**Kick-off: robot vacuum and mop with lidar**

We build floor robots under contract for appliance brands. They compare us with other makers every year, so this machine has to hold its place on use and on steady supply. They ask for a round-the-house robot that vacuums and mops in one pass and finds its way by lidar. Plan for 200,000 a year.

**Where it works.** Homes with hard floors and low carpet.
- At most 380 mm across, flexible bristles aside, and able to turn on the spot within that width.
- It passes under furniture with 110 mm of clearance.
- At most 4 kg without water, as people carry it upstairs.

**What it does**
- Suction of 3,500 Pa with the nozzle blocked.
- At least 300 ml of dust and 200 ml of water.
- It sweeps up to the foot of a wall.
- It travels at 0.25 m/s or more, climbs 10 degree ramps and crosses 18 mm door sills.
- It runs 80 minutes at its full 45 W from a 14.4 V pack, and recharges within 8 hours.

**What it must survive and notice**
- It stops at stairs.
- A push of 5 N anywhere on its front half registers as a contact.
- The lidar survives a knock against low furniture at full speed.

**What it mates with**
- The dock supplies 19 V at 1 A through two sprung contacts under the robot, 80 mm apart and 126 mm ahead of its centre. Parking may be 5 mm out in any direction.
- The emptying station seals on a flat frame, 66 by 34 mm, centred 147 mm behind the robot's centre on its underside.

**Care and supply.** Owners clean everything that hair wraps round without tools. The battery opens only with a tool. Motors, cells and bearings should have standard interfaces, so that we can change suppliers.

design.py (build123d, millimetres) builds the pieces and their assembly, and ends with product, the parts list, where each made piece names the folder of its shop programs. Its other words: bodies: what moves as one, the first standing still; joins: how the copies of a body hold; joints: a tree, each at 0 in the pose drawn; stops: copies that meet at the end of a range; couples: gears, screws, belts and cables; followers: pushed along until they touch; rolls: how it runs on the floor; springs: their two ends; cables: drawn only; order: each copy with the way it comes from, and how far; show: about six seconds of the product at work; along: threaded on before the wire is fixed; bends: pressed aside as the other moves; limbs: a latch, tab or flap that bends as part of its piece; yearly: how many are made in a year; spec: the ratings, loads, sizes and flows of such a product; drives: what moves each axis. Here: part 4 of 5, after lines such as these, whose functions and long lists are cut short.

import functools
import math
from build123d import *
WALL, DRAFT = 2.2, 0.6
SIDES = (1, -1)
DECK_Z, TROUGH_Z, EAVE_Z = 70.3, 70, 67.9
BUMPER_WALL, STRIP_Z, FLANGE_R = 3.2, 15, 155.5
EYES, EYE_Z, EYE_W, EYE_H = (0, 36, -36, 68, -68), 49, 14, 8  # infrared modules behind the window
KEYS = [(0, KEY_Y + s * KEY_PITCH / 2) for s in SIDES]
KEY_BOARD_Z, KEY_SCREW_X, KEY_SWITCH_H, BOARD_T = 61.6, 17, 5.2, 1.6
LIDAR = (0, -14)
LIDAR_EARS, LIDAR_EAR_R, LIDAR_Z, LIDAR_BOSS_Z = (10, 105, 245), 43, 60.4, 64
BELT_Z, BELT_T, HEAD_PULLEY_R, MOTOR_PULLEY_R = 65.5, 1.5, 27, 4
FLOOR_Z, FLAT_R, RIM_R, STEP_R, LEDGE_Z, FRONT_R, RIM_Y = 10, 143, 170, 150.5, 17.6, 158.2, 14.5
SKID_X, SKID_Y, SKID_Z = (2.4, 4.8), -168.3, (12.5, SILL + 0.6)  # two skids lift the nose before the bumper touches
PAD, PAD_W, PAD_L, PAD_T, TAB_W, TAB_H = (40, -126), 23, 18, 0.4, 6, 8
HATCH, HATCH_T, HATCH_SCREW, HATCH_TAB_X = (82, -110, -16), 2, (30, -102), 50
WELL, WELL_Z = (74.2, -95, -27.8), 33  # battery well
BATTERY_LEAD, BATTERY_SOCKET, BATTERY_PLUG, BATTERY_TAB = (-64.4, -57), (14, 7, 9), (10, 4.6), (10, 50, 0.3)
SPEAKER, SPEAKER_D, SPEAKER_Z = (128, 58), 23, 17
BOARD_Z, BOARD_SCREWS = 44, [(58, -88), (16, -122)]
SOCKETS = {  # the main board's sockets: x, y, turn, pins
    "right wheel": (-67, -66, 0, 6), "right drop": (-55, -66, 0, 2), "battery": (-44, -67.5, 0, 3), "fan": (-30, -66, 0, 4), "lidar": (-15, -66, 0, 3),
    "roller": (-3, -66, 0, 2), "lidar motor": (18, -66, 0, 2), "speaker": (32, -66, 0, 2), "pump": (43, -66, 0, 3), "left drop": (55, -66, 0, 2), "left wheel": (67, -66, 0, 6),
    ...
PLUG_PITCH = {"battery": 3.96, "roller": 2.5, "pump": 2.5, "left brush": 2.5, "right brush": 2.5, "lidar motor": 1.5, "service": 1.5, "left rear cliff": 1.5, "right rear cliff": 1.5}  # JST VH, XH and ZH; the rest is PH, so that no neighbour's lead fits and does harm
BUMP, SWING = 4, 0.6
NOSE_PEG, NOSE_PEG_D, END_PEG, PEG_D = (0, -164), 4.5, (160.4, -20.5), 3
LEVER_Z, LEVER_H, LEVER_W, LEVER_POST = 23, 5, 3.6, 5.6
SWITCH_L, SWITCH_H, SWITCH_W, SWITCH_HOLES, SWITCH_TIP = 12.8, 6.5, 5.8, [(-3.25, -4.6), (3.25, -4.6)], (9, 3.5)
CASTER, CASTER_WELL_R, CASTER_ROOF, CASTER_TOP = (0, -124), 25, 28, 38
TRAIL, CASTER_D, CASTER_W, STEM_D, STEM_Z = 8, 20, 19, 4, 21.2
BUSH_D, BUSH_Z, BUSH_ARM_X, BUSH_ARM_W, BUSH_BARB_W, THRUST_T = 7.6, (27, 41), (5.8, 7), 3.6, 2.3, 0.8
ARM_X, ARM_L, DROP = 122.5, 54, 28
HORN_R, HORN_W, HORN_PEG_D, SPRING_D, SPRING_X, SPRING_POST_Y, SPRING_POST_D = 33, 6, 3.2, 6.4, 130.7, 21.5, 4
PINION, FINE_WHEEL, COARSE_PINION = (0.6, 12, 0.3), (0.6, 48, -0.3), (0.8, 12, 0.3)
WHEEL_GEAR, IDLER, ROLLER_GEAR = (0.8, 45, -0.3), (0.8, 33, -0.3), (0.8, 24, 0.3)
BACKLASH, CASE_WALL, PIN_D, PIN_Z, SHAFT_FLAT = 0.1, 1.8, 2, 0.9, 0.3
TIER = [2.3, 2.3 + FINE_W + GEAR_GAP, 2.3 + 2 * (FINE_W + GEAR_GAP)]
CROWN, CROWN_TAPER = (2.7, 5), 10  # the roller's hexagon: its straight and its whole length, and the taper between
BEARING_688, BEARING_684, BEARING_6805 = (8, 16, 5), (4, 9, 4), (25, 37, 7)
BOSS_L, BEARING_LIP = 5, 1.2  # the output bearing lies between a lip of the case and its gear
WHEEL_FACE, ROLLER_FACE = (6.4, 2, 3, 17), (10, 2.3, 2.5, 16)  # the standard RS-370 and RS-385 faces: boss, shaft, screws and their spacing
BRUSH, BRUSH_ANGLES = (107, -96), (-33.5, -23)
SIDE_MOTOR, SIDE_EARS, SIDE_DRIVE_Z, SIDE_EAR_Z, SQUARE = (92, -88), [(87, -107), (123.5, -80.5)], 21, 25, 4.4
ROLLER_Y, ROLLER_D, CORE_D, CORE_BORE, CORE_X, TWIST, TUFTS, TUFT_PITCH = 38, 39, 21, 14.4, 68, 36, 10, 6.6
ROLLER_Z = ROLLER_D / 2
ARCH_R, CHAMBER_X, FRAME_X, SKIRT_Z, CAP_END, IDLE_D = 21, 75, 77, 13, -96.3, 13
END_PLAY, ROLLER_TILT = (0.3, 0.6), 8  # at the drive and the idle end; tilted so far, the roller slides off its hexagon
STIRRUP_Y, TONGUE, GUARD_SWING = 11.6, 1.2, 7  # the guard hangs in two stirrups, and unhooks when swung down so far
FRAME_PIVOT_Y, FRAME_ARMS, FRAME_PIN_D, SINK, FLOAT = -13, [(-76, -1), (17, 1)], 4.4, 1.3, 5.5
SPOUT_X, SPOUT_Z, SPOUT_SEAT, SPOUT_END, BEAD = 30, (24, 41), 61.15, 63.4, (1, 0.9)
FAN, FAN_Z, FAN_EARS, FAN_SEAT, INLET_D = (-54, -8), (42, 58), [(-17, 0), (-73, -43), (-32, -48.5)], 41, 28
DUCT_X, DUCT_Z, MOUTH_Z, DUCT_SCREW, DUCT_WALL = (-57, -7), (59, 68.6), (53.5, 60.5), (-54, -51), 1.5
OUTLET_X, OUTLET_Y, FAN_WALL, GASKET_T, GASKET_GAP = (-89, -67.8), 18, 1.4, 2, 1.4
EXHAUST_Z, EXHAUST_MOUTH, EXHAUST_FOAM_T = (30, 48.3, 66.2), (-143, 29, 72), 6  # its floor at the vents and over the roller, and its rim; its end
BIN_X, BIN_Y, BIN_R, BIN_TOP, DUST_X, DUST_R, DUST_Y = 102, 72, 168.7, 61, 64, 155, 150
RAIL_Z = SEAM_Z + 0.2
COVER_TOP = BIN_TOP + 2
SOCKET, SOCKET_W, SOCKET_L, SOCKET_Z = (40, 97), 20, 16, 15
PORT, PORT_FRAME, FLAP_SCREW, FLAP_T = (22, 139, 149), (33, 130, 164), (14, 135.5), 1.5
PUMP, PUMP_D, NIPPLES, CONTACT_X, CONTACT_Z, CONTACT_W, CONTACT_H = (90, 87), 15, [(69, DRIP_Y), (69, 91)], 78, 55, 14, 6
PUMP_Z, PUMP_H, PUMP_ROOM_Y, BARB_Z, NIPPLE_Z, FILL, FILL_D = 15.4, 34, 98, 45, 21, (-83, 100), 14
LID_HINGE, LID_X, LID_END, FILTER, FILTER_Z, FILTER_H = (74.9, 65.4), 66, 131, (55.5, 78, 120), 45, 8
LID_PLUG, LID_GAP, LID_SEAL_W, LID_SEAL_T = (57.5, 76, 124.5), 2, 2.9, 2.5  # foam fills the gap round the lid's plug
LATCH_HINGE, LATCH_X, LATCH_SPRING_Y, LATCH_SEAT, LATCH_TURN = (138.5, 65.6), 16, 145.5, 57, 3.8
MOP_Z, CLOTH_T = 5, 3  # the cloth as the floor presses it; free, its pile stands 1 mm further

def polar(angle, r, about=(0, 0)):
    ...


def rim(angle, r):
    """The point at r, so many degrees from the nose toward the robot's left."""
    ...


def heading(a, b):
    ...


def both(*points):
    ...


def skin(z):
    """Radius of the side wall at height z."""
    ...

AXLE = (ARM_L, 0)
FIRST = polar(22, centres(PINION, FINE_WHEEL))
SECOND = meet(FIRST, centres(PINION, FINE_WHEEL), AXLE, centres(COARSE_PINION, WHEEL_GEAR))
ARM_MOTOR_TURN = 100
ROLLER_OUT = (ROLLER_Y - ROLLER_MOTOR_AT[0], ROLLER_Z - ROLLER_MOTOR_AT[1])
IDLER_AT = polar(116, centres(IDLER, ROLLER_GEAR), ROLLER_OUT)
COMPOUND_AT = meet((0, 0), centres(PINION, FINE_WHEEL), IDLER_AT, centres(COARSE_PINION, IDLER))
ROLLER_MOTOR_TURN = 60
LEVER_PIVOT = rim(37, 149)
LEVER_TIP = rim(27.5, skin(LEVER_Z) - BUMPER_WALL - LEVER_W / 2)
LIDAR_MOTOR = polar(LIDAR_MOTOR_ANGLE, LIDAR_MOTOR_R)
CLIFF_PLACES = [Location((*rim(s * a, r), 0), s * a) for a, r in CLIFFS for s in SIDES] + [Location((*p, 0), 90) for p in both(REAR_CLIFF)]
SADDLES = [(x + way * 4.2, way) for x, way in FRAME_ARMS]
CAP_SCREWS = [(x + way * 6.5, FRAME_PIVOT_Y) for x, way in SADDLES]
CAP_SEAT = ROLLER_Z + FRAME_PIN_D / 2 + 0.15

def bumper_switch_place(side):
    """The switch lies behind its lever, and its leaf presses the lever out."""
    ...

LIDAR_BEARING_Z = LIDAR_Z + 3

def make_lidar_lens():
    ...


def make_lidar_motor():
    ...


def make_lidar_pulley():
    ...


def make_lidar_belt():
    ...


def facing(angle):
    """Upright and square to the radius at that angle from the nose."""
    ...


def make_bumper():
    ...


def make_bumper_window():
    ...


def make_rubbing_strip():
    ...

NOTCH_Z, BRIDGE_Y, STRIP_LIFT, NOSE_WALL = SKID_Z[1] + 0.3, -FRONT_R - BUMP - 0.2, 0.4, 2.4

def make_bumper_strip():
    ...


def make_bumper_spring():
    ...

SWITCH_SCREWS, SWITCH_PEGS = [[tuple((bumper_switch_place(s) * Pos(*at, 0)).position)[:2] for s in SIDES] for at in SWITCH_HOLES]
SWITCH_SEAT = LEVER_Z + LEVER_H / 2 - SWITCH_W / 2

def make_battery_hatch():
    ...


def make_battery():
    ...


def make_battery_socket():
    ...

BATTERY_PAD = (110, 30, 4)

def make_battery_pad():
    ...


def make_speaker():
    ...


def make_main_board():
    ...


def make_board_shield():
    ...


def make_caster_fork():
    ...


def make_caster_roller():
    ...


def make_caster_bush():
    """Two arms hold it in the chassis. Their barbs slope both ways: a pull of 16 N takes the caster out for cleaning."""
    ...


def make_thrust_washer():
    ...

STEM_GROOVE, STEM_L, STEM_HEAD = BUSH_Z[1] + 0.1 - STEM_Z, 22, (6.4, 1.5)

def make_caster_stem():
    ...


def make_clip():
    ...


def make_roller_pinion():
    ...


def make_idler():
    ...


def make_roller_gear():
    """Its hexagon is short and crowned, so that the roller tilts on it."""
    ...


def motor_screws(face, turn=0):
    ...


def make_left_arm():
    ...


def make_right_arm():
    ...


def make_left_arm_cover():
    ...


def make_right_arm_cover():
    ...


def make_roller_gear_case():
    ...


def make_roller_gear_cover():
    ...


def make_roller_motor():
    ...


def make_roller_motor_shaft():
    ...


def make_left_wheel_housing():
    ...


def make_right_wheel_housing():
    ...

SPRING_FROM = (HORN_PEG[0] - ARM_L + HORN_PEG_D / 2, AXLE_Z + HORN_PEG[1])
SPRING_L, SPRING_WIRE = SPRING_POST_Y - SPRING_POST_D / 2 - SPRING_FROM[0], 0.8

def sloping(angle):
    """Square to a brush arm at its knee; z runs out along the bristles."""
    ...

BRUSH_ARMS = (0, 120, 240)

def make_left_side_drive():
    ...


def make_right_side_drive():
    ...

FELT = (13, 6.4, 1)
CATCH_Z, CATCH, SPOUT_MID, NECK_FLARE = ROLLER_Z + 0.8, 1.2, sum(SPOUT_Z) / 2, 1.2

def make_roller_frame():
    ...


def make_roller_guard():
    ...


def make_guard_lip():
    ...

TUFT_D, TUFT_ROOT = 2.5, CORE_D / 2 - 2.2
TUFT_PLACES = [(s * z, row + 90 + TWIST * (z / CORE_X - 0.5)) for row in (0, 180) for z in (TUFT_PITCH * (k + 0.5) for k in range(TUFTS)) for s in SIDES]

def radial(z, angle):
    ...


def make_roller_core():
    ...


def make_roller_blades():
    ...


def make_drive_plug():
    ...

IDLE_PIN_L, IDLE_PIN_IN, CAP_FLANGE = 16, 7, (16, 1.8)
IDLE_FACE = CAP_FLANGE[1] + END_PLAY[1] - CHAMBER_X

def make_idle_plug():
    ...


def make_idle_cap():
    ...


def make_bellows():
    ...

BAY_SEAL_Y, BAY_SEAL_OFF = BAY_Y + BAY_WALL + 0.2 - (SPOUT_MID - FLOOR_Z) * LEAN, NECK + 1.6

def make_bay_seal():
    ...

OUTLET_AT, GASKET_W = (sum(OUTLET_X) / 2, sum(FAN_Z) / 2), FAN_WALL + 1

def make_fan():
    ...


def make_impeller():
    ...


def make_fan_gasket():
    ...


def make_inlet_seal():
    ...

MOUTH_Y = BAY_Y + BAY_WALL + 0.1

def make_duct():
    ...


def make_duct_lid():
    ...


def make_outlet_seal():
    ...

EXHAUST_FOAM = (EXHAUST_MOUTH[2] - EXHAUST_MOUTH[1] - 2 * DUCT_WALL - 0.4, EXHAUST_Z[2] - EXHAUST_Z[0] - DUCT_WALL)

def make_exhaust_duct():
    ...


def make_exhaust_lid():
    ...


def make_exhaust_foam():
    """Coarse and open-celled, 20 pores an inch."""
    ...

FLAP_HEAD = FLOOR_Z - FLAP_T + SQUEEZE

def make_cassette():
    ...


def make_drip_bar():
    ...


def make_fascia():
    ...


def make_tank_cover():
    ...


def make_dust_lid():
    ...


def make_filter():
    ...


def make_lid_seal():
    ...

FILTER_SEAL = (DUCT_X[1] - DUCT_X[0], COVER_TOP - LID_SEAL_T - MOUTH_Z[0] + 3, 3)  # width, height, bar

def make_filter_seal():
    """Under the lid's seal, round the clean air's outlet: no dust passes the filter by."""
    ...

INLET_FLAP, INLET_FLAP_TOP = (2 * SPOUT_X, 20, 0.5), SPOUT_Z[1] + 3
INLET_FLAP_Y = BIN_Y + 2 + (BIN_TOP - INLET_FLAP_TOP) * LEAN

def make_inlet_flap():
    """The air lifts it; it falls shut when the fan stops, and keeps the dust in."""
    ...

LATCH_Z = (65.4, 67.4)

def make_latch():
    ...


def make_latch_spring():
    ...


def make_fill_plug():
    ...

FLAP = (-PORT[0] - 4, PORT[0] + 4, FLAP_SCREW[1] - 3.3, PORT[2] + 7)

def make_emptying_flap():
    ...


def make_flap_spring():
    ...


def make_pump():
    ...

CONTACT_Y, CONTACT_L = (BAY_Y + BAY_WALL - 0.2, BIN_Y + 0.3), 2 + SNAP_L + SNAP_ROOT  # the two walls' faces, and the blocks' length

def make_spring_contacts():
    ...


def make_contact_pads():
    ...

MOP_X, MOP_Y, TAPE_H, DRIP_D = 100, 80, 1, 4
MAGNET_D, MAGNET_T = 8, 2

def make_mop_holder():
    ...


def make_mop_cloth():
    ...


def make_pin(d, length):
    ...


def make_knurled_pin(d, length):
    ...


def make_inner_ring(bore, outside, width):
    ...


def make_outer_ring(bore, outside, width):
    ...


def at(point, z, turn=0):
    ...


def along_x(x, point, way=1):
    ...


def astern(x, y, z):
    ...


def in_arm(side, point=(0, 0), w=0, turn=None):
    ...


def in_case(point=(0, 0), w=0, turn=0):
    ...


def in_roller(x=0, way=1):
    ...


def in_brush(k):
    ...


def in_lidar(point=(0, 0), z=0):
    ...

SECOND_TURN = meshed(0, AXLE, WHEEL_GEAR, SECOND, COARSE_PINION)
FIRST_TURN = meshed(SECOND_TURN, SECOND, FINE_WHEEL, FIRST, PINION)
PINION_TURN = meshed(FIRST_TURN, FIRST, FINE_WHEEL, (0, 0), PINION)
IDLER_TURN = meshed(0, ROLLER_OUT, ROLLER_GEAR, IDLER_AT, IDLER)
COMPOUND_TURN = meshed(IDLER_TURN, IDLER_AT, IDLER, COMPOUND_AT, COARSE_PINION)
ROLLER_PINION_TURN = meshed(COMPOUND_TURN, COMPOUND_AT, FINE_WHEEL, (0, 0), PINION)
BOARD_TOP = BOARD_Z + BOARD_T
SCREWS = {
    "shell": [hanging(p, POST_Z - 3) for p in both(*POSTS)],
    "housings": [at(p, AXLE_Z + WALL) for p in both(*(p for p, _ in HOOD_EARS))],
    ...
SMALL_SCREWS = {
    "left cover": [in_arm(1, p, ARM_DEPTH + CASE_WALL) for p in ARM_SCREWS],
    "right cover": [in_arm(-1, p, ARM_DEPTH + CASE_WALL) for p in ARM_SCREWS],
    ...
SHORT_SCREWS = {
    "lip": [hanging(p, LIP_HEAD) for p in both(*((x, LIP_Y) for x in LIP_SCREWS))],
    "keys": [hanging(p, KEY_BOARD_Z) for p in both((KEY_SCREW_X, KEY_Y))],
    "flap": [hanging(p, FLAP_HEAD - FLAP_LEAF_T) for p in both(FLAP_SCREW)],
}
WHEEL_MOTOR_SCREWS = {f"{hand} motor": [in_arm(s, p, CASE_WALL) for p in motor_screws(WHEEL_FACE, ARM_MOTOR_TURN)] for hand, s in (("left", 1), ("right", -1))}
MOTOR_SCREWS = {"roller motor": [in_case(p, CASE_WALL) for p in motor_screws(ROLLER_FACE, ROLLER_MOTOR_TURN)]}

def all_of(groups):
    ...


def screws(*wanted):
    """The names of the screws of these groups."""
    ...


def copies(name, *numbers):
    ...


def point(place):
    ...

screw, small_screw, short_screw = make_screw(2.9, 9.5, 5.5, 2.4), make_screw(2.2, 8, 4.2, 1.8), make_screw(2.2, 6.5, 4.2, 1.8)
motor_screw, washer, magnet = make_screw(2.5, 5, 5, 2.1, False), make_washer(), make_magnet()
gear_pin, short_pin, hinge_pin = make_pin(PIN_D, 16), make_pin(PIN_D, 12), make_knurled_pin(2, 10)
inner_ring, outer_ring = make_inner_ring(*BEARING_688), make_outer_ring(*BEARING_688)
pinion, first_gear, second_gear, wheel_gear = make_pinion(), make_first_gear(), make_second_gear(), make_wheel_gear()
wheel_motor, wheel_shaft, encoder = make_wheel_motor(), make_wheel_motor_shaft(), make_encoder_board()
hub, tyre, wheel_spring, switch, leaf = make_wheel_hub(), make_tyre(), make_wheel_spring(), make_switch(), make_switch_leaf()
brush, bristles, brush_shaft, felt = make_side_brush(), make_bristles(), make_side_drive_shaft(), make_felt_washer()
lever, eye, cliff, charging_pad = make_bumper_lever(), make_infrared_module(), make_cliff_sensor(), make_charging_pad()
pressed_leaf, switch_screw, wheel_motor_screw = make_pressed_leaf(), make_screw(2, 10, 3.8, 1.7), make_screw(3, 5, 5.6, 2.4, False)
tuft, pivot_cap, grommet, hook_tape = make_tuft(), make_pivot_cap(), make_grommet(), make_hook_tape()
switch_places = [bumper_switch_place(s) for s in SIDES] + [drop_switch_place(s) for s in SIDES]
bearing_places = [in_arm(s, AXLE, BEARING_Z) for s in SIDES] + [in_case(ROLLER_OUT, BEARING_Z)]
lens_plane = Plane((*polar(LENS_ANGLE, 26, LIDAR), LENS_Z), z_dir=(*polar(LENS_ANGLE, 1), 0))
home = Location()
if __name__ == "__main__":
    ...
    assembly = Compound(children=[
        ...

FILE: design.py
        lens_plane.location * make_lidar_lens(),  # Lidar lens-1
        in_lidar(z=LIDAR_BEARING_Z) * make_inner_ring(*BEARING_6805),  # Lidar inner ring-1
        in_lidar(z=LIDAR_BEARING_Z) * make_outer_ring(*BEARING_6805),  # Lidar outer ring-1
        in_lidar(LIDAR_MOTOR, LIDAR_Z) * make_lidar_motor(),  # Lidar motor-1
        in_lidar(LIDAR_MOTOR, LIDAR_Z) * make_lidar_pulley(),  # Lidar pulley-1
        in_lidar(z=BELT_Z) * make_lidar_belt(),  # Lidar belt-1
        home * make_bumper(),  # Bumper-1
        home * make_bumper_window(),  # Bumper window-1
        home * make_rubbing_strip(),  # Rubbing strip-1
        home * make_bumper_strip(),  # Bumper strip-1
        home * make_bumper_spring(),  # Bumper spring-1
        *[at(p, LEVER_Z, heading(p, end)) * lever for p, end in zip(both(LEVER_PIVOT), both(LEVER_TIP))],  # Bumper lever
        *[at(p, LEVER_Z + LEVER_H + 0.2) * washer for p in both(LEVER_PIVOT)],  # Washer
        *[place * switch for place in switch_places],  # Switch
        *[place * leaf for place in switch_places[:2]],  # Switch leaf
        *[place * pressed_leaf for place in switch_places[2:]],  # Pressed leaf
        *[facing(a).location * Pos(0, EYE_Z, skin(EYE_Z) - BUMPER_WALL) * eye for a in EYES],  # Infrared module
        *[place * Pos(0, 0, LEDGE_Z) * cliff for place in CLIFF_PLACES],  # Cliff sensor
        *[at(p, FLOOR_Z - PAD_T) * charging_pad for p in both(PAD)],  # Charging pad
        at(SPEAKER, SPEAKER_Z) * make_speaker(),  # Speaker-1
        at((0, (WELL[1] + WELL[2]) / 2), FLOOR_Z + HATCH_T) * make_battery(),  # Battery-1
        at((0, (WELL[1] + WELL[2]) / 2), WELL_Z - BATTERY_PAD[2]) * make_battery_pad(),  # Battery pad-1
        at(BATTERY_LEAD, WELL_Z) * make_battery_socket(),  # Battery socket-1
        home * make_battery_hatch(),  # Battery hatch-1
        at((0, 0), BOARD_Z) * make_main_board(),  # Main board-1
        home * make_board_shield(),  # Board shield-1
        at(CASTER, 0) * make_caster_fork(),  # Caster fork-1
        at(CASTER, STEM_Z) * make_caster_stem(),  # Caster stem-1
        at(CASTER, BUSH_Z[0] - THRUST_T) * make_thrust_washer(),  # Thrust washer-1
        at(CASTER, 0) * make_caster_bush(),  # Caster bush-1
        at(CASTER, STEM_Z + STEM_GROOVE + 0.02) * make_clip(),  # Clip-1
        along_x(0, (CASTER[1] + TRAIL, CASTER_D / 2)) * make_caster_roller(),  # Caster roller-1
        along_x(16, (CASTER[1] + TRAIL, CASTER_D / 2), -1) * make_knurled_pin(3, 32),  # Caster axle-1
        in_arm(1) * make_left_arm(),  # Left arm-1
        in_arm(-1) * make_right_arm(),  # Right arm-1
        in_arm(1) * make_left_arm_cover(),  # Left arm cover-1
        in_arm(-1) * make_right_arm_cover(),  # Right arm cover-1
        home * make_left_wheel_housing(),  # Left wheel housing-1
        home * make_right_wheel_housing(),  # Right wheel housing-1
        *[in_arm(s, turn=ARM_MOTOR_TURN) * wheel_motor for s in SIDES],  # Wheel motor
        *[in_arm(s, turn=PINION_TURN) * wheel_shaft for s in SIDES],  # Wheel motor shaft
        *[in_arm(s, turn=ARM_MOTOR_TURN) * encoder for s in SIDES],  # Encoder board
        *[in_arm(s, w=TIER[0] - 0.3, turn=PINION_TURN) * pinion for s in SIDES],  # Pinion
        in_case(w=TIER[0] - 0.3, turn=ROLLER_PINION_TURN) * make_roller_pinion(),  # Roller pinion-1
        *[in_arm(s, FIRST, TIER[0], FIRST_TURN) * first_gear for s in SIDES],  # First gear
        *[in_arm(s, SECOND, TIER[1], SECOND_TURN) * second_gear for s in SIDES],  # Second gear
        in_case(COMPOUND_AT, TIER[0], COMPOUND_TURN) * second_gear,  # Second gear-3
        *[in_arm(s, AXLE, 0, 0) * wheel_gear for s in SIDES],  # Wheel gear
        *[in_arm(s, p, PIN_Z) * gear_pin for s in SIDES for p in (FIRST, SECOND)],  # Gear pin
        *[place * inner_ring for place in bearing_places],  # Inner ring
        *[place * outer_ring for place in bearing_places],  # Outer ring
        *[in_arm(s, AXLE, 0, 0) * hub for s in SIDES],  # Wheel hub
        *[in_arm(s, AXLE, 0, 0) * tyre for s in SIDES],  # Tyre
        *[astern(s * SPRING_X, *SPRING_FROM) * wheel_spring for s in SIDES],  # Wheel spring
        at(BRUSH, 0) * make_left_side_drive(),  # Left side drive-1
        at(both(BRUSH)[1], 0) * make_right_side_drive(),  # Right side drive-1
        *[in_brush(k) * brush_shaft for k in (0, 1)],  # Side drive shaft
        *[at(p, LEDGE_Z - FELT[2]) * felt for p in both(BRUSH)],  # Felt washer
        *[in_brush(k) * brush for k in (0, 1)],  # Side brush
        *[in_brush(k) * sloping(a).location * bristles for k in (0, 1) for a in BRUSH_ARMS],  # Bristles
        home * make_roller_frame(),  # Roller frame-1
        home * make_roller_guard(),  # Roller guard-1
        home * make_guard_lip(),  # Guard lip-1
        home * make_bellows(),  # Bellows-1
        astern(0, BAY_SEAL_Y, SPOUT_MID) * Rot(-DRAFT, 0, 0) * make_bay_seal(),  # Bay seal-1
        *[at(p, CAP_SEAT, 0 if way > 0 else 180) * pivot_cap for p, (_, way) in zip(CAP_SCREWS, SADDLES)],  # Pivot cap
        in_case() * make_roller_gear_case(),  # Roller gear case-1
        in_case() * make_roller_gear_cover(),  # Roller gear cover-1
        in_case(turn=ROLLER_MOTOR_TURN) * make_roller_motor(),  # Roller motor-1
        in_case(turn=ROLLER_PINION_TURN) * make_roller_motor_shaft(),  # Roller motor shaft-1
        in_case(IDLER_AT, TIER[1], IDLER_TURN) * make_idler(),  # Idler-1
        in_case(ROLLER_OUT) * make_roller_gear(),  # Roller gear-1
        *[in_case(p, PIN_Z) * short_pin for p in (COMPOUND_AT, IDLER_AT)],  # Short gear pin
        in_roller() * make_roller_core(),  # Roller core-1
        in_roller() * make_roller_blades(),  # Roller blades-1
        *[in_roller() * radial(*place).location * Pos(0, 0, TUFT_ROOT) * tuft for place in TUFT_PLACES],  # Tuft
        in_roller(CORE_X) * make_drive_plug(),  # Drive plug-1
        in_roller(-CORE_X, -1) * make_idle_plug(),  # Idle plug-1
        in_roller(IDLE_PIN_IN - CORE_X, -1) * make_pin(BEARING_684[0], IDLE_PIN_L),  # Idle pin-1
        in_roller(IDLE_FACE, -1) * make_inner_ring(*BEARING_684),  # Idle inner ring-1
        in_roller(IDLE_FACE, -1) * make_outer_ring(*BEARING_684),  # Idle outer ring-1
        in_roller(IDLE_FACE, -1) * make_idle_cap(),  # Idle cap-1
        at(FAN, 0) * make_fan(),  # Fan-1
        at(FAN, 0) * make_impeller(),  # Impeller-1
        *[at(p, FAN_SEAT) * grommet for p in FAN_EARS],  # Grommet
        astern(OUTLET_AT[0], OUTLET_Y, OUTLET_AT[1]) * make_fan_gasket(),  # Fan gasket-1
        home * make_exhaust_duct(),  # Exhaust duct-1
        home * make_exhaust_lid(),  # Exhaust lid-1
        along_x(EXHAUST_MOUTH[0] + DUCT_WALL, (sum(EXHAUST_MOUTH[1:]) / 2, EXHAUST_Z[2] - EXHAUST_FOAM[1] / 2)) * make_exhaust_foam(),  # Exhaust foam-1
        at(FAN, FAN_Z[1]) * make_inlet_seal(),  # Inlet seal-1
        home * make_duct(),  # Duct-1
        home * make_duct_lid(),  # Duct lid-1
        astern(sum(DUCT_X) / 2, MOUTH_Y, sum(MOUTH_Z) / 2) * make_outlet_seal(),  # Outlet seal-1
        astern(CONTACT_X, CONTACT_Y[0], CONTACT_Z) * make_spring_contacts(),  # Spring contacts-1
        home * make_cassette(),  # Cassette-1
        home * make_drip_bar(),  # Drip bar-1
        home * make_fascia(),  # Fascia-1
        home * make_tank_cover(),  # Tank cover-1
        home * make_dust_lid(),  # Dust lid-1
        home * make_filter(),  # Filter-1
        at((0, 0), COVER_TOP - LID_SEAL_T) * make_lid_seal(),  # Lid seal-1
        astern(sum(DUCT_X) / 2, LID_PLUG[1] - LID_SEAL_W + 0.1, MOUTH_Z[0] - FILTER_SEAL[2]) * make_filter_seal(),  # Filter seal-1
        astern(0, INLET_FLAP_Y, INLET_FLAP_TOP) * Rot(-DRAFT, 0, 0) * make_inlet_flap(),  # Inlet flap-1
        *[along_x(s * (LID_X + 4.2), LID_HINGE, -s) * hinge_pin for s in SIDES],  # Hinge pin
        home * make_latch(),  # Latch-1
        along_x(20, LATCH_HINGE, -1) * make_knurled_pin(2, 40),  # Latch pin-1
        at((0, LATCH_SPRING_Y), LATCH_SEAT) * make_latch_spring(),  # Latch spring-1
        at(FILL, COVER_TOP, 90) * make_fill_plug(),  # Fill plug-1
        at((0, 0), FLOOR_Z - FLAP_T) * make_emptying_flap(),  # Emptying flap-1
        at((0, 0), FLAP_HEAD) * make_flap_spring(),  # Flap spring-1
        at(PUMP, PUMP_Z) * make_pump(),  # Pump-1
        astern(CONTACT_X, CONTACT_Y[1], CONTACT_Z) * Rot(0, 180, 0) * make_contact_pads(),  # Contact pads-1
        home * make_mop_holder(),  # Mop holder-1
        *[at(p, SOCKET_Z - k * MAGNET_T) * magnet for k in (1, 2) for p in both(SOCKET)],  # Magnet
        at((0, 0), MOP_Z - TAPE_H) * hook_tape,  # Hook tape-1
        at((0, 0), MOP_Z - 2 * TAPE_H) * hook_tape,  # Loop tape-1
        at((0, 0), MOP_Z - 2 * TAPE_H - CLOTH_T) * make_mop_cloth(),  # Mop cloth-1
        *[place * screw for place in all_of(SCREWS)],  # Screw
        *[place * small_screw for place in all_of(SMALL_SCREWS)],  # Small screw
        *[place * short_screw for place in all_of(SHORT_SCREWS)],  # Short screw
        *[place * motor_screw for place in all_of(MOTOR_SCREWS)],  # Motor screw
        *[place * wheel_motor_screw for place in all_of(WHEEL_MOTOR_SCREWS)],  # Wheel motor screw
        *[at(p, SWITCH_SEAT + SWITCH_W) * switch_screw for p in SWITCH_SCREWS],  # Switch screw
    ])


# ---- The product ----

X, Y, Z, DOWN = [1, 0, 0], [0, 1, 0], [0, 0, 1], [0, 0, -1]
BLACK, GLOSS, WHITE, CLEAR_PLASTIC, SMOKE = "#161617 plastic", "#0b0b0d plastic", "#ecebe4 plastic", "clear", "#70767c plastic"
HANDS = (("left", 1, 1), ("right", -1, 2))
TUFT_NAMES = copies("Tuft", *range(1, len(TUFT_PLACES) + 1))
LIDAR_PARTS = [f"Lidar {n}-1" for n in ("base", "head", "lens", "inner ring", "outer ring", "motor", "pulley", "belt")]


def made(names):
    return {name: {"folder": name.lower().replace(" ", "_"), "material": material, "finish": finish} for name, (material, finish) in names.items()}


def unit(bought, parts):
    """The parts of one bought unit: finish, material and grams of each."""
    return {name: {"bought": bought, "finish": finish, "material": material, "grams": grams} for name, (finish, material, grams) in parts.items()}


def put(names, way=None, travel=40, **more):
    return {"put": [names] if isinstance(names, str) else list(names), **({"from": way, "travel": travel} if way else {}), **more}


def group(name, *steps):
    return {"group": name, "steps": list(steps)}


def hinge(name, on, moves, where, axis, **more):
    return {"name": name, "type": "hinge", "on": on, "moves": moves, "at": list(where), "axis": axis, **more}


def mesh(follows, drive, small, large, between):
    return {"follows": follows, "drive": drive, "ratio": -large[1] / small[1], "between": between}


pieces = made({
    "Chassis": ("ABS", BLACK), "Top shell": ("ABS", GLOSS), "Glass tape": ("foam", "black foam"), "Key panel": ("PC", "#77787a plastic"),
    "Keypad": ("silicone", "white rubber"), "Key board": ("FR4", "green"), "Turret guard": ("PC-ABS", GLOSS), "Turret cap": ("PC-ABS", GLOSS),
    "Cap disc": ("aluminium 5052-H32", "#1d1d20 aluminium"), "Bumper": ("ABS", BLACK), "Bumper window": ("PC", "#232327 plastic"),
    "Rubbing strip": ("TPE", "black rubber"), "Bumper strip": ("ABS", BLACK), "Bumper spring": ("stainless spring steel 301", "stainless steel"),
    "Bumper lever": ("acetal (POM)", WHITE), "Charging pad": ("brass C260", "nickel"), "Battery pad": ("foam", "black foam"), "Battery hatch": ("ABS", BLACK),
    "Main board": ("FR4", "green"), "Board shield": ("PC", CLEAR_PLASTIC), "Caster fork": ("acetal (POM)", BLACK),
    "Caster stem": ("cold-heading steel C10C", "nickel"), "Caster roller": ("PA6", "#3a3a3c plastic"), "Caster bush": ("acetal (POM)", BLACK),
    "Left arm": ("PA6-GF30", BLACK), "Right arm": ("PA6-GF30", BLACK), "Left arm cover": ("PA6-GF30", BLACK), "Right arm cover": ("PA6-GF30", BLACK),
    "Left wheel housing": ("ABS", BLACK), "Right wheel housing": ("ABS", BLACK), "Pinion": ("acetal (POM)", WHITE), "First gear": ("acetal (POM)", WHITE),
    "Second gear": ("PA6", "#d9cfae plastic"), "Wheel gear": ("acetal (POM)", WHITE), "Wheel hub": ("ABS", BLACK), "Tyre": ("TPE", "#2c2c2e rubber"),
    "Wheel spring": ("spring steel", "steel"), "Felt washer": ("felt", "grey felt"), "Side brush": ("TPU", "#9b9b9b plastic"),
    "Roller frame": ("ABS", BLACK), "Roller guard": ("ABS", BLACK), "Guard lip": ("TPE", "grey rubber"), "Bellows": ("silicone", "black rubber"), "Bay seal": ("foam", "black foam"),
    "Pivot cap": ("acetal (POM)", WHITE), "Roller gear case": ("PA6-GF30", BLACK), "Roller gear cover": ("PA6-GF30", BLACK), "Idler": ("acetal (POM)", WHITE),
    "Roller pinion": ("acetal (POM)", WHITE), "Roller gear": ("PA6", "#d9cfae plastic"), "Roller core": ("ABS", "#3a3a3c plastic"), "Roller blades": ("TPE", "#77787a rubber"),
    "Drive plug": ("ABS", SMOKE), "Idle plug": ("ABS", SMOKE), "Idle cap": ("ABS", SMOKE), "Exhaust foam": ("foam", "grey foam"),
    "Inlet seal": ("foam", "black foam"), "Duct": ("ABS", BLACK), "Duct lid": ("ABS", BLACK), "Outlet seal": ("foam", "black foam"),
    "Fan gasket": ("foam", "black foam"), "Exhaust duct": ("ABS", BLACK), "Exhaust lid": ("ABS", BLACK), "Flap spring": ("stainless spring steel 301", "stainless steel"),
    "Cassette": ("ABS", SMOKE), "Drip bar": ("ABS", SMOKE), "Fascia": ("ABS", GLOSS), "Tank cover": ("ABS", SMOKE), "Dust lid": ("ABS", CLEAR_PLASTIC),
    "Latch": ("acetal (POM)", "#3a3a3c plastic"), "Latch spring": ("stainless steel 304", "stainless steel"), "Fill plug": ("silicone", "black rubber"),
    "Lid seal": ("foam", "black foam"), "Filter seal": ("foam", "black foam"), "Inlet flap": ("rubber EPDM", "black rubber"), "Emptying flap": ("silicone", "black rubber"),
    "Mop holder": ("ABS", BLACK), "Mop cloth": ("fabric", "#5b8fd6 fabric"),
})
pieces["Bumper spring"]["flexible"] = pieces["Flap spring"]["flexible"] = True
pieces |= {
    **unit("toughened glass panel 313 x 3, drilled and back-printed", {"Glass": ("#dcdddf paint", "glass", 537)}),
    **unit("360 degree laser scanner 5 V 1.5 W with motor and belt", {
        "Lidar base": (BLACK, "PC", 52), "Lidar head": (GLOSS, "PC", 64), "Lidar lens": ("#1c2740 plastic", "glass", 1), "Lidar inner ring": ("steel", "steel", 8),
        "Lidar outer ring": ("steel", "steel", 14), "Lidar motor": ("zinc steel", "steel", 26), "Lidar pulley": (WHITE, "acetal (POM)", 0.5), "Lidar belt": ("black rubber", "rubber", 1)}),
    **unit("lever microswitch 30 V 0.1 A with return spring", {"Switch": (BLACK, "PBT-GF30", 0.8), **dict.fromkeys(("Switch leaf", "Pressed leaf"), ("stainless steel", "stainless spring steel 301", 0.1))}),
    **unit("infrared obstacle and dock sensor module 3.3 V", {"Infrared module": (GLOSS, "PC", 1.5)}),
    **unit("infrared cliff sensor module 3.3 V", {"Cliff sensor": ("#33262a plastic", "PC", 3)}),
    **unit("speaker 23 mm 8 ohm 1 W", {"Speaker": ("zinc steel", "steel", 6)}),
    **unit("lithium-ion battery pack 4S2P 18650 14.4 V 5200 mAh with protection board, thermistor and pull tab", {"Battery": ("#2a6fd0 plastic", "steel", 400)}),
    **unit("snap-in battery socket 3 blades 10 A", {"Battery socket": (WHITE, "PA6", 1.5)}),
    **unit("DC motor 370 12 V 5 W with Hall encoder", {"Wheel motor": ("zinc steel", "steel", 56), "Wheel motor shaft": ("steel", "steel", 3), "Encoder board": ("green plastic", "FR4", 3)}),
    **unit("DC motor 385 14.4 V 12 W", {"Roller motor": ("zinc steel", "steel", 80), "Roller motor shaft": ("steel", "steel", 1.2)}),
    **unit("side brush gear motor 12 V 1.5 W 40:1", {"Left side drive": ("#d8a520 plastic", "ABS", 50), "Right side drive": ("#d8a520 plastic", "ABS", 50), "Side drive shaft": (WHITE, "acetal (POM)", 3)}),
    **unit("nylon bristle bundle 5 x 1.6, filaments 0.15", {"Bristles": ("#9b9b9b plastic", "PA6", 0.5)}),
    **unit("nylon bristle tuft 2.5 x 11, filaments 0.15", {"Tuft": ("#b9b9b9 plastic", "PA6", 0.05)}),
    **unit("brushless motor blower 14.4 V 25 W 4000 Pa with driver", {"Fan": (BLACK, "PBT-GF30", 115), "Impeller": (WHITE, "PBT-GF30", 35)}),
    **unit("rubber grommet 8 x 3.6 with steel sleeve", {"Grommet": ("black rubber", "rubber", 0.2)}),
    **unit("spring contact connector 3 pins 2 A", {"Spring contacts": (BLACK, "PBT-GF30", 1.5)}),
    **unit("contact pad connector 3 pins 2 A", {"Contact pads": (BLACK, "PBT-GF30", 1.2)}),
    **unit("HEPA filter 111 x 42 x 8 with mesh, fibre pad and pull tabs", {"Filter": ("white paper", "paper", 16)}),
    **unit("peristaltic water pump 5 V 0.5 W", {"Pump": (WHITE, "PP", 18)}),
    **unit("knurled pin 3 x 32", {"Caster axle": ("stainless steel", "stainless steel 304", 1.8)}),
    **unit("knurled pin 2 x 10", {"Hinge pin": ("stainless steel", "stainless steel 304", 0.25)}),
    **unit("knurled pin 2 x 40", {"Latch pin": ("stainless steel", "stainless steel 304", 1)}),
    **unit("hook-and-loop tape 50 mm, cut to shape", {"Hook tape": ("black fabric", "fabric", 3.7), "Loop tape": ("white fabric", "fabric", 3.7)}),
    **{name: {"bought": bought} for name, bought in {
        "Screw": "TAPPING 2.9x9.5", "Small screw": "TAPPING 2.2x8", "Short screw": "TAPPING 2.2x6.5", "Switch screw": "TAPPING 2x10", "Motor screw": "ISO7045 M2.5x5", "Washer": "ISO7089 M3",
        "Wheel motor screw": "ISO7045 M3x5", "Thrust washer": "ISO7089 M4",
        "Clip": "DIN6799 3.2", "Gear pin": "ISO2338 2x16", "Short gear pin": "ISO2338 2x12", "Idle pin": "ISO2338 4x16", "Inner ring": "BEARING 688", "Outer ring": "BEARING 688",
        "Idle inner ring": "BEARING 684", "Idle outer ring": "BEARING 684", "Magnet": "MAGNET 8x2"}.items()},
}

for name, face, pitch in (("Wheel motor", WHEEL_FACE, 0.5), ("Roller motor", ROLLER_FACE, 0.45)):
    pieces[name]["threads"] = [{"male": False, "d": face[2], "pitch": pitch, "from": [x, y, 0], "to": [x, y, -4]} for x, y in motor_screws(face)]
pieces["Switch leaf"]["flexible"] = pieces["Pressed leaf"]["flexible"] = pieces["Bristles"]["flexible"] = True

bodies = {
    "frame": [],
    "bumper": ["Bumper-1", "Bumper window-1", "Rubbing strip-1", "Bumper strip-1", *copies("Infrared module", 1, 2, 3, 4, 5), *screws("strip")],
    "lidar head": ["Lidar head-1", "Lidar lens-1", "Lidar outer ring-1"],
    "lidar rotor": ["Lidar pulley-1"],
    "impeller": ["Impeller-1"],
    "caster": ["Caster fork-1", "Caster stem-1", "Thrust washer-1", "Clip-1", "Caster axle-1"],
    "caster roller": ["Caster roller-1"],
    "roller frame": ["Roller frame-1", "Roller guard-1", "Guard lip-1", "Roller gear case-1", "Roller gear cover-1", "Roller motor-1", "Outer ring-3", "Idle cap-1",
                     "Idle outer ring-1", *copies("Short gear pin", 1, 2), *screws("roller cover", "roller case", "lip", "roller motor")],
    "roller": ["Roller core-1", "Roller blades-1", "Drive plug-1", "Idle plug-1", "Idle pin-1", "Idle inner ring-1", "Roller gear-1", "Inner ring-3", *TUFT_NAMES],
    "roller idler": ["Idler-1"],
    "roller compound": ["Second gear-3"],
    "roller rotor": ["Roller motor shaft-1", "Roller pinion-1"],
    "cassette": ["Cassette-1", "Drip bar-1", "Fascia-1", "Tank cover-1", "Hinge pin-1", "Hinge pin-2", "Latch pin-1", "Latch spring-1", "Fill plug-1", "Emptying flap-1", "Flap spring-1", "Pump-1",
                 "Contact pads-1", "Inlet flap-1", "Mop holder-1", "Hook tape-1", "Loop tape-1", "Mop cloth-1", *copies("Magnet", 1, 2, 3, 4), *screws("flap")],
    "lid": ["Dust lid-1", "Filter-1", "Lid seal-1", "Filter seal-1"],
    "latch": ["Latch-1"],
}
joins = [
    ["Glass tape-1", "Top shell-1", "glue"], ["Glass-1", "Glass tape-1", "glue"], ["Turret cap-1", "Turret guard-1", "glue"], ["Cap disc-1", "Turret cap-1", "glue"],
    ["Bumper window-1", "Bumper-1", "glue"], ["Rubbing strip-1", "Bumper-1", "glue"], *[[f"Infrared module-{k}", "Bumper-1", "glue"] for k in range(1, 6)],
    *[[f"Cliff sensor-{k}", "Chassis-1", "snap"] for k in range(1, 7)], ["Speaker-1", "Chassis-1", "glue"], ["Battery pad-1", "Chassis-1", "glue"],
    ["Caster stem-1", "Caster fork-1", "press"], ["Caster axle-1", "Caster fork-1", "press"], ["Caster bush-1", "Chassis-1", "snap"],
    ["Spring contacts-1", "Chassis-1", "snap"], ["Battery socket-1", "Chassis-1", "snap"],
    ["Roller guard-1", "Roller frame-1", "snap"], ["Outer ring-3", "Roller gear case-1", "press"], ["Inner ring-3", "Roller gear-1", "press"], ["Roller pinion-1", "Roller motor shaft-1", "press"],
    *[[f"Short gear pin-{k}", "Roller gear case-1", "press"] for k in (1, 2)], ["Roller blades-1", "Roller core-1", "overmould"], *[[name, "Roller core-1", "press"] for name in TUFT_NAMES],
    ["Drive plug-1", "Roller core-1", "glue"], ["Idle plug-1", "Roller core-1", "glue"], ["Idle plug-1", "Idle pin-1", "overmould"],
    ["Idle inner ring-1", "Idle pin-1", "press"], ["Idle outer ring-1", "Idle cap-1", "press"], ["Bellows-1", "Chassis-1", "snap"], ["Bay seal-1", "Chassis-1", "glue"],
    ["Fan gasket-1", "Fan-1", "glue"], ["Inlet seal-1", "Fan-1", "glue"], *[[f"Grommet-{k}", "Fan-1", "press"] for k in (1, 2, 3)],
    ["Duct lid-1", "Duct-1", "weld"], ["Outlet seal-1", "Duct-1", "glue"], ["Exhaust lid-1", "Exhaust duct-1", "weld"], ["Exhaust foam-1", "Exhaust duct-1", "glue"],
    ["Drip bar-1", "Cassette-1", "weld"], ["Tank cover-1", "Cassette-1", "weld"], ["Fascia-1", "Cassette-1", "glue"], ["Filter-1", "Dust lid-1", "press"],
    *[[name, "Tank cover-1", "press"] for name in ("Hinge pin-1", "Hinge pin-2", "Latch pin-1", "Fill plug-1")], ["Pump-1", "Cassette-1", "press"], ["Contact pads-1", "Cassette-1", "snap"],
    ["Lid seal-1", "Dust lid-1", "glue"], ["Filter seal-1", "Dust lid-1", "glue"], ["Inlet flap-1", "Cassette-1", "glue"],
    ["Hook tape-1", "Mop holder-1", "glue"], ["Loop tape-1", "Mop cloth-1", "sew"],
]
roller_axis, frame_pivot = (0, ROLLER_Y, ROLLER_Z), (0, FRAME_PIVOT_Y, ROLLER_Z)
joints = [
    {"name": "bumper", "type": "turn-slide", "on": "frame", "moves": "bumper", "at": [*NOSE_PEG, LEDGE_Z + 1], "axis": Y, "about": Z,
     "range": {"slide": [0, BUMP], "turn": [-SWING, SWING]}, "after": {"bumper.slide": BUMP / 2}},
    hinge("lidar", "frame", "lidar head", (*LIDAR, BELT_Z), Z),
    hinge("lidar motor", "frame", "lidar rotor", point(in_lidar(LIDAR_MOTOR, BELT_Z)), Z),
    hinge("fan", "frame", "impeller", (*FAN, 35), DOWN),
    hinge("caster swivel", "frame", "caster", (*CASTER, CASTER_ROOF + 4), Z),
    hinge("caster roller", "caster", "caster roller", (0, CASTER[1] + TRAIL, CASTER_D / 2), X),
    hinge("roller float", "frame", "roller frame", frame_pivot, X, range=[-SINK, FLOAT], holds_by="load", lifted=True),  # the roller rides on the floor, and sinks to its stop when the robot is lifted
    hinge("roller", "roller frame", "roller", roller_axis, X),
    hinge("roller idler", "roller frame", "roller idler", point(in_case(IDLER_AT, TIER[1])), X),
    hinge("roller compound", "roller frame", "roller compound", point(in_case(COMPOUND_AT, TIER[1])), X),
    hinge("roller motor", "roller frame", "roller rotor", point(in_case()), X),
    {"name": "cassette", "type": "slide", "on": "frame", "moves": "cassette", "at": [0, BIN_Y, RAIL_Z], "axis": Y, "range": [0, 110], "comes_out": True, "after": {"latch": LATCH_TURN}},
    hinge("latch", "cassette", "latch", (0, *LATCH_HINGE), [-1, 0, 0], range=[0, LATCH_TURN]),
    hinge("lid", "cassette", "lid", (0, *LID_HINGE), X, range=[0, 95], after={"latch": LATCH_TURN, "cassette": 110}, holds_by=["Dust lid-1", "Tank cover-1"]),
]
couples = [
    {"follows": "lidar motor", "drive": "lidar", "between": ["Lidar pulley-1", "Lidar head-1"], "belt": "Lidar belt-1"},
    mesh("roller idler", "roller", IDLER, ROLLER_GEAR, ["Idler-1", "Roller gear-1"]),
    mesh("roller compound", "roller idler", COARSE_PINION, IDLER, ["Second gear-3", "Idler-1"]),
    mesh("roller motor", "roller compound", PINION, FINE_WHEEL, ["Roller pinion-1", "Second gear-3"]),
]
drives = [
    {"joint": "lidar", "by": ["Lidar motor-1", "Lidar pulley-1"], "rated": 0.005, "peak": 0.015, "speed": 1800},
    {"joint": "fan", "by": ["Fan-1", "Impeller-1"], "rated": 0.0065, "peak": 0.013, "speed": 168000},  # 28,000 rpm: 73 m/s at the tips, for 4000 Pa
    {"joint": "roller", "by": ["Roller motor-1", "Roller motor shaft-1"], "rated": 0.06, "peak": 0.25, "speed": 7500},
]
stops = [
    {"joint": "roller float", "at": -SINK, "between": ["Roller frame-1", "Chassis-1"]},
    {"joint": "roller float", "at": FLOAT, "between": ["Roller frame-1", "Top shell-1"]},
    {"joint": "latch", "at": 0, "between": ["Latch-1", "Tank cover-1"]},
    {"joint": "lid", "at": 95, "between": ["Dust lid-1", "Tank cover-1"]},
]
springs = [{"copy": "Latch spring-1", "from": ["cassette", [0, LATCH_SPRING_Y, LATCH_SEAT]], "to": ["latch", [0, LATCH_SPRING_Y, LATCH_Z[0]]]}]
bends = [["Bumper spring-1", "Bumper-1"], ["Bellows-1", "Roller frame-1"], ["Bellows-1", "Roller guard-1"], ["Flap spring-1", "Emptying flap-1"]]
limbs = [{"name": name, "of": "Keypad-1", "box": [[-5, y - 5, KEY_BOARD_Z + BOARD_T + 1], [5, y + 5, DECK_Z + 0.5]], "at": [0, y + 5, DECK_Z - 0.5], "axis": X, "range": [0, 6]}
         for name, (_, y) in zip(("home key", "power key"), KEYS)]
limbs += [
    {"name": "inlet flap", "of": "Inlet flap-1", "box": [[-SPOUT_X - 1, -INLET_FLAP[1] - 1, -1], [SPOUT_X + 1, -4, 1]],
     "at": [0, INLET_FLAP_Y + INLET_FLAP[2], INLET_FLAP_TOP - 4], "axis": X, "range": [0, 70]},
    {"name": "emptying flap", "of": "Emptying flap-1", "box": [[FLAP[0] - 1, PORT[1], -1], [FLAP[1] + 1, FLAP[3] + 1, FLAP_T + 1]],
     "at": [0, PORT[1], FLOOR_Z - FLAP_T], "axis": [-1, 0, 0], "range": [0, 28]},
]
followers, arm_groups, brush_groups = [], [], []

for hand, s, k in HANDS:
    arm, cover, housing = f"{hand.title()} arm-1", f"{hand.title()} arm cover-1", f"{hand.title()} wheel housing-1"
    pins, tufts, out, back = copies("Gear pin", 2 * k - 1, 2 * k), copies("Bristles", 3 * k - 2, 3 * k - 1, 3 * k), [s, 0, 0], [-s, 0, 0]
    bodies |= {
        f"{hand} arm": [arm, cover, f"Wheel motor-{k}", f"Encoder board-{k}", f"Outer ring-{k}", *pins, *screws(f"{hand} cover", f"{hand} motor")],
        f"{hand} rotor": [f"Wheel motor shaft-{k}", f"Pinion-{k}"],
        f"{hand} first gear": [f"First gear-{k}"],
        f"{hand} second gear": [f"Second gear-{k}"],
        f"{hand} wheel": [f"Wheel gear-{k}", f"Inner ring-{k}", f"Wheel hub-{k}", f"Tyre-{k}", *screws(f"{hand} wheel")],
        f"{hand} brush": [f"Side drive shaft-{k}", f"Side brush-{k}", *tufts],
        f"{hand} lever": [f"Bumper lever-{k}"],
    }
    joins += [
        [f"Outer ring-{k}", arm, "press"], [f"Inner ring-{k}", f"Wheel gear-{k}", "press"], [f"Pinion-{k}", f"Wheel motor shaft-{k}", "press"], *[[pin, arm, "press"] for pin in pins],
        [f"Tyre-{k}", f"Wheel hub-{k}", "overmould"], [f"Side brush-{k}", f"Side drive shaft-{k}", "snap"], *[[f"Side brush-{k}", name, "overmould"] for name in tufts],
        [f"Switch-{k + 2}", housing, "press"], [f"Charging pad-{k}", "Chassis-1", "snap"], [f"Felt washer-{k}", "Chassis-1", "glue"],
        [f"Magnet-{k}", "Cassette-1", "glue"], [f"Magnet-{k + 2}", "Mop holder-1", "glue"], [f"Magnet-{k + 2}", f"Magnet-{k}", "magnet"],
    ]
    joints += [
        hinge(f"{hand} suspension", "frame", f"{hand} arm", point(in_arm(s)), [-1, 0, 0], range=[0, DROP], lifted=True),
        hinge(f"{hand} wheel", f"{hand} arm", f"{hand} wheel", point(in_arm(s, AXLE)), X),
        hinge(f"{hand} second gear", f"{hand} arm", f"{hand} second gear", point(in_arm(s, SECOND, TIER[2])), X),
        hinge(f"{hand} first gear", f"{hand} arm", f"{hand} first gear", point(in_arm(s, FIRST, TIER[1])), X),
        hinge(f"{hand} motor", f"{hand} arm", f"{hand} rotor", point(in_arm(s)), X),
        hinge(f"{hand} brush", "frame", f"{hand} brush", (s * BRUSH[0], BRUSH[1], SIDE_DRIVE_Z), [0, 0, -s]),
        hinge(f"{hand} lever", "frame", f"{hand} lever", (s * LEVER_PIVOT[0], LEVER_PIVOT[1], LEVER_Z + 2), [0, 0, -s], range=[0, 9]),
    ]
    couples += [
        mesh(f"{hand} second gear", f"{hand} wheel", COARSE_PINION, WHEEL_GEAR, [f"Second gear-{k}", f"Wheel gear-{k}"]),
        mesh(f"{hand} first gear", f"{hand} second gear", PINION, FINE_WHEEL, [f"First gear-{k}", f"Second gear-{k}"]),
        mesh(f"{hand} motor", f"{hand} first gear", PINION, FINE_WHEEL, [f"Pinion-{k}", f"First gear-{k}"]),
    ]
    drives += [
        {"joint": f"{hand} wheel", "by": [f"Wheel motor-{k}", f"Wheel motor shaft-{k}"], "rated": 0.26, "peak": 0.8, "speed": 510},
        {"joint": f"{hand} brush", "by": [f"{hand.title()} side drive-1", f"Side drive shaft-{k}"], "rated": 0.04, "peak": 0.1, "speed": 960},
    ]
    stops += [{"joint": f"{hand} suspension", "at": end, "between": [arm, housing]} for end in (0, DROP)]
    springs += [{"copy": f"Wheel spring-{k}", "from": [f"{hand} arm", [s * SPRING_X, *SPRING_FROM]], "to": ["frame", [s * SPRING_X, SPRING_FROM[0] + SPRING_L, SPRING_FROM[1]]]}]
    springs += [{"copy": f"Switch leaf-{k}", "from": ["frame", point(bumper_switch_place(s) * Pos(-5, 0))], "to": [f"{hand} lever", point(bumper_switch_place(s) * Pos(*SWITCH_TIP))]}]
    bends += [[f"Pressed leaf-{k}", arm]]
    followers += [{"joint": f"{hand} lever", "between": [f"Bumper lever-{k}", "Bumper-1"], "toward": -1}]
    arm_groups += [
        group(f"{hand} wheel", put(f"Wheel hub-{k}"), put(f"Tyre-{k}", out)),
        group(f"{hand} arm", put(arm), put([f"Outer ring-{k}", f"Inner ring-{k}"], out), put([f"Wheel motor-{k}", f"Wheel motor shaft-{k}", f"Encoder board-{k}"], back, 50),
              put(screws(f"{hand} motor"), out), put(f"Pinion-{k}", out), put(pins, out), put(f"First gear-{k}", out), put(f"Second gear-{k}", out), put(f"Wheel gear-{k}", out),
              put(cover, out), put(screws(f"{hand} cover"), out), put(f"@{hand} wheel", back), put(screws(f"{hand} wheel"), back)),
    ]
    brush_groups += [group(f"{hand} brush", put(f"Side brush-{k}"), *[put(name, list((in_brush(k - 1) * sloping(a).location).z_axis.direction), 15) for name, a in zip(tufts, BRUSH_ARMS)])]

BACK, AHEAD = [-1, 0, 0], [0, -1, 0]
order = [
    *arm_groups, *brush_groups,
    group("caster", put("Caster fork-1"), put("Caster stem-1", DOWN), put("Caster roller-1", DOWN), put("Caster axle-1", X, 45),
          put("Thrust washer-1", Z), put("Caster bush-1", Z), put("Clip-1", AHEAD, 9)),
    group("roller", put("Roller core-1"), put("Roller blades-1", X, 150),
          *[put(TUFT_NAMES[k:k + 2], list((in_roller() * radial(*TUFT_PLACES[k]).location).z_axis.direction), 15) for k in range(0, len(TUFT_NAMES), 2)],
          put("Drive plug-1", X), put("Idle plug-1", BACK), put("Idle pin-1", BACK), put(["Idle inner ring-1", "Idle outer ring-1"], BACK), put("Idle cap-1", BACK)),
    group("roller drive", put("Roller gear case-1"), put(["Outer ring-3", "Inner ring-3"], X), put(["Roller motor-1", "Roller motor shaft-1"], BACK), put(screws("roller motor"), X),
          put("Roller pinion-1", X), put(copies("Short gear pin", 1, 2), X), put("Second gear-3", X), put("Idler-1", X), put("Roller gear-1", X), put("Roller gear cover-1", X), put(screws("roller cover"), X)),
    group("guard", put("Roller guard-1"), put("Guard lip-1", DOWN), put(screws("lip"), DOWN)),
    group("roller module", put("Roller frame-1"), put("@roller drive", X, 60), put(screws("roller case"), X), put("Bellows-1", Y)),
    group("fan", put(["Fan-1", "Impeller-1"]), put(copies("Grommet", 1, 2, 3), Z), put("Fan gasket-1", Y), put("Inlet seal-1", Z)),
    group("exhaust", put("Exhaust duct-1"), put("Exhaust foam-1", Z), put("Exhaust lid-1", Z)),
    group("duct", put("Duct-1"), put("Duct lid-1", Z)),
    group("top", put("Top shell-1"), put("Turret guard-1", DOWN), put("Turret cap-1", Z), put("Cap disc-1", Z), put(LIDAR_PARTS, DOWN, 80), put(screws("lidar"), DOWN),
          put("Keypad-1", DOWN), put("Key board-1", DOWN), put(screws("keys"), DOWN)),
    group("bumper", put("Bumper-1"), *[put(f"Infrared module-{k}", [*rim(a, -1), 0], 15) for k, a in enumerate(EYES, 1)], put("Bumper window-1", AHEAD, 190), put("Rubbing strip-1", AHEAD, 190)),
    group("lid", put("Dust lid-1"), put("Lid seal-1", DOWN), put("Filter seal-1", AHEAD), put("Filter-1", DOWN)),
    group("mop", put("Mop holder-1"), put(copies("Magnet", 3, 4), Z), put(["Hook tape-1", "Loop tape-1"], DOWN), put("Mop cloth-1", DOWN)),
    group("cassette", put("Cassette-1"), put("Drip bar-1", DOWN), put(copies("Magnet", 1, 2), DOWN), put("Inlet flap-1", path=[[0, 6, 0], [0, 0, 45]]), put("Pump-1", Z, 60), put("Contact pads-1", AHEAD), put("Tank cover-1", Z),
          put("Latch spring-1", Z), put("Latch-1", Z), put("Latch pin-1", X, 130), put("Fascia-1", Y, 70), put("@lid", path=[[0, -0.6, 0], [0, 0, 40]]), put("Hinge pin-1", X, 50), put("Hinge pin-2", BACK, 50), put("Fill plug-1", Z),
          put("Emptying flap-1", DOWN), put("Flap spring-1", DOWN), put(screws("flap"), DOWN), put("@mop", DOWN)),
    put("Chassis-1"), put(copies("Charging pad", 1, 2), DOWN), put("@caster", DOWN),
    put(copies("Cliff sensor", 1, 2, 3, 4, 5, 6), Z, 60), put("Speaker-1", Z, 60), put("Battery socket-1", DOWN),
    put(["Left side drive-1", "Side drive shaft-1"], Z, 70), put(["Right side drive-1", "Side drive shaft-2"], Z, 70), put(screws("side drives"), Z, 60),
    *[put([f"Switch-{k}", f"Switch leaf-{k}"], Z, 60) for k in (1, 2)], put(copies("Switch screw", 1, 2), Z, 60), put(copies("Bumper lever", 1, 2), Z, 60), put(copies("Washer", 1, 2), Z, 60), put(screws("levers"), Z, 60),
    put("Bumper spring-1", Z, 60), put(screws("leaf"), Z),
    put("@left arm", Z, 80), put("@right arm", Z, 80), put(["Left wheel housing-1", "Right wheel housing-1"], Z, 50), put(screws("housings"), Z, 50),
    put(copies("Wheel spring", 1, 2), Z), *[put([f"Switch-{k + 2}", f"Pressed leaf-{k}"], Z) for k in (1, 2)],
    put("@roller module", Z, 70), put(copies("Pivot cap", 1, 2), Z, 60), put(screws("caps"), Z, 60), put("Bay seal-1", Y, 30), put("Spring contacts-1", Y, 30),
    put("@fan", Z, 60), put(screws("fan"), Z), put("@exhaust", Z, 50), put("@duct", Z), put(screws("duct", "exhaust"), Z), put("Outlet seal-1", Y, 30),
    put("Main board-1", Z), put("Board shield-1", Z), put(screws("board"), Z),
    put("@cassette", Y, 110), put("@top", Z, 70), put(screws("shell"), DOWN, 60),
    put("Bumper strip-1", path=[[0, -10, 0], [0, 0, -40]], turn={"at": [0, SKID_Y, NOTCH_Z], "axis": BACK, "angle": 2}), put("@bumper", AHEAD, 200), put(screws("strip"), DOWN),
    put("Battery pad-1", DOWN), put("Battery-1", DOWN), put("Battery hatch-1", [0, -1, -1], turn={"at": [0, HATCH[2], FLOOR_Z], "axis": X, "angle": 35}), put(screws("hatch"), DOWN),
    # The roller and its guard go in from below, as their owner fits them
    put("@roller", path=[[-CROWN[1] - 0.5, 0, -0.8], [0, 0, -50]], turn={"at": [FRAME_X - BOSS_L, ROLLER_Y, ROLLER_Z - 2.5], "axis": AHEAD, "angle": ROLLER_TILT}),
    put("@guard", path=[[0, TONGUE + 0.15, 0], [0, 0, -40]], turn={"at": [0, STIRRUP_Y, CATCH_Z + 0.05], "axis": BACK, "angle": GUARD_SWING}),
    put(copies("Felt washer", 1, 2), DOWN), put("@left brush", DOWN), put("@right brush", DOWN),
    put("Key panel-1", Z), put("Glass tape-1", Z), put("Glass-1", Z),
]


def cable(d, colours, *stops, body="frame"):
    """One wire of each colour, side by side through these points.

    A list among them gives each wire a terminal of its own; a body's name holds for the points after it.
    """
    colours, names, rows = colours.split(), [], []
    for stop in stops:
        if isinstance(stop, str):
            body = stop
        else:
            names.append(body)
            rows.append([Vector(p) for p in (stop if isinstance(stop, list) else [stop])])
    spots = [sum(own, Vector()) / len(own) for own in rows]
    ways = [(spots[min(k + 1, len(spots) - 1)] - spots[max(k - 1, 0)]).normalized() for k in range(len(spots))]
    across = [Vector(X)]
    for way in ways[::-1]:
        across.insert(0, (across[0] - way * across[0].dot(way)).normalized())
    offsets = [(d + 0.2) * (k - (len(colours) - 1) / 2) for k in range(len(colours))]
    rows = [own if len(own) > 1 else [own[0] + side * offset for offset in offsets] for own, side in zip(rows, across)]
    digits = lambda v: [round(c, 2) for c in v]
    return [{"d": d, "finish": f"{colour} rubber", "through": [[name, digits(own[k]), digits(way)] for name, own, way in zip(names, rows, ways)]} for k, colour in enumerate(colours)]


def row(at, pitch, count=2, turn=0):
    return [(*polar(turn, pitch * (k - (count - 1) / 2), at), at[2]) for k in range(count)]


def terminals(switch_place):
    """Common and normally open."""
    return [point(switch_place * Pos(x, -SWITCH_H - 2)) for x in (-5, 0)]


def plug(name):
    """The last two points of a lead: down into its socket on the main board."""
    x, y, turn, pins = SOCKETS[name]
    count, pitch = 1 if "pad" in name else min(pins, 3), PLUG_PITCH.get(name, 2)
    return [row((x, y, BOARD_TOP + z), pitch, count, turn) for z in (10, 0.5)]
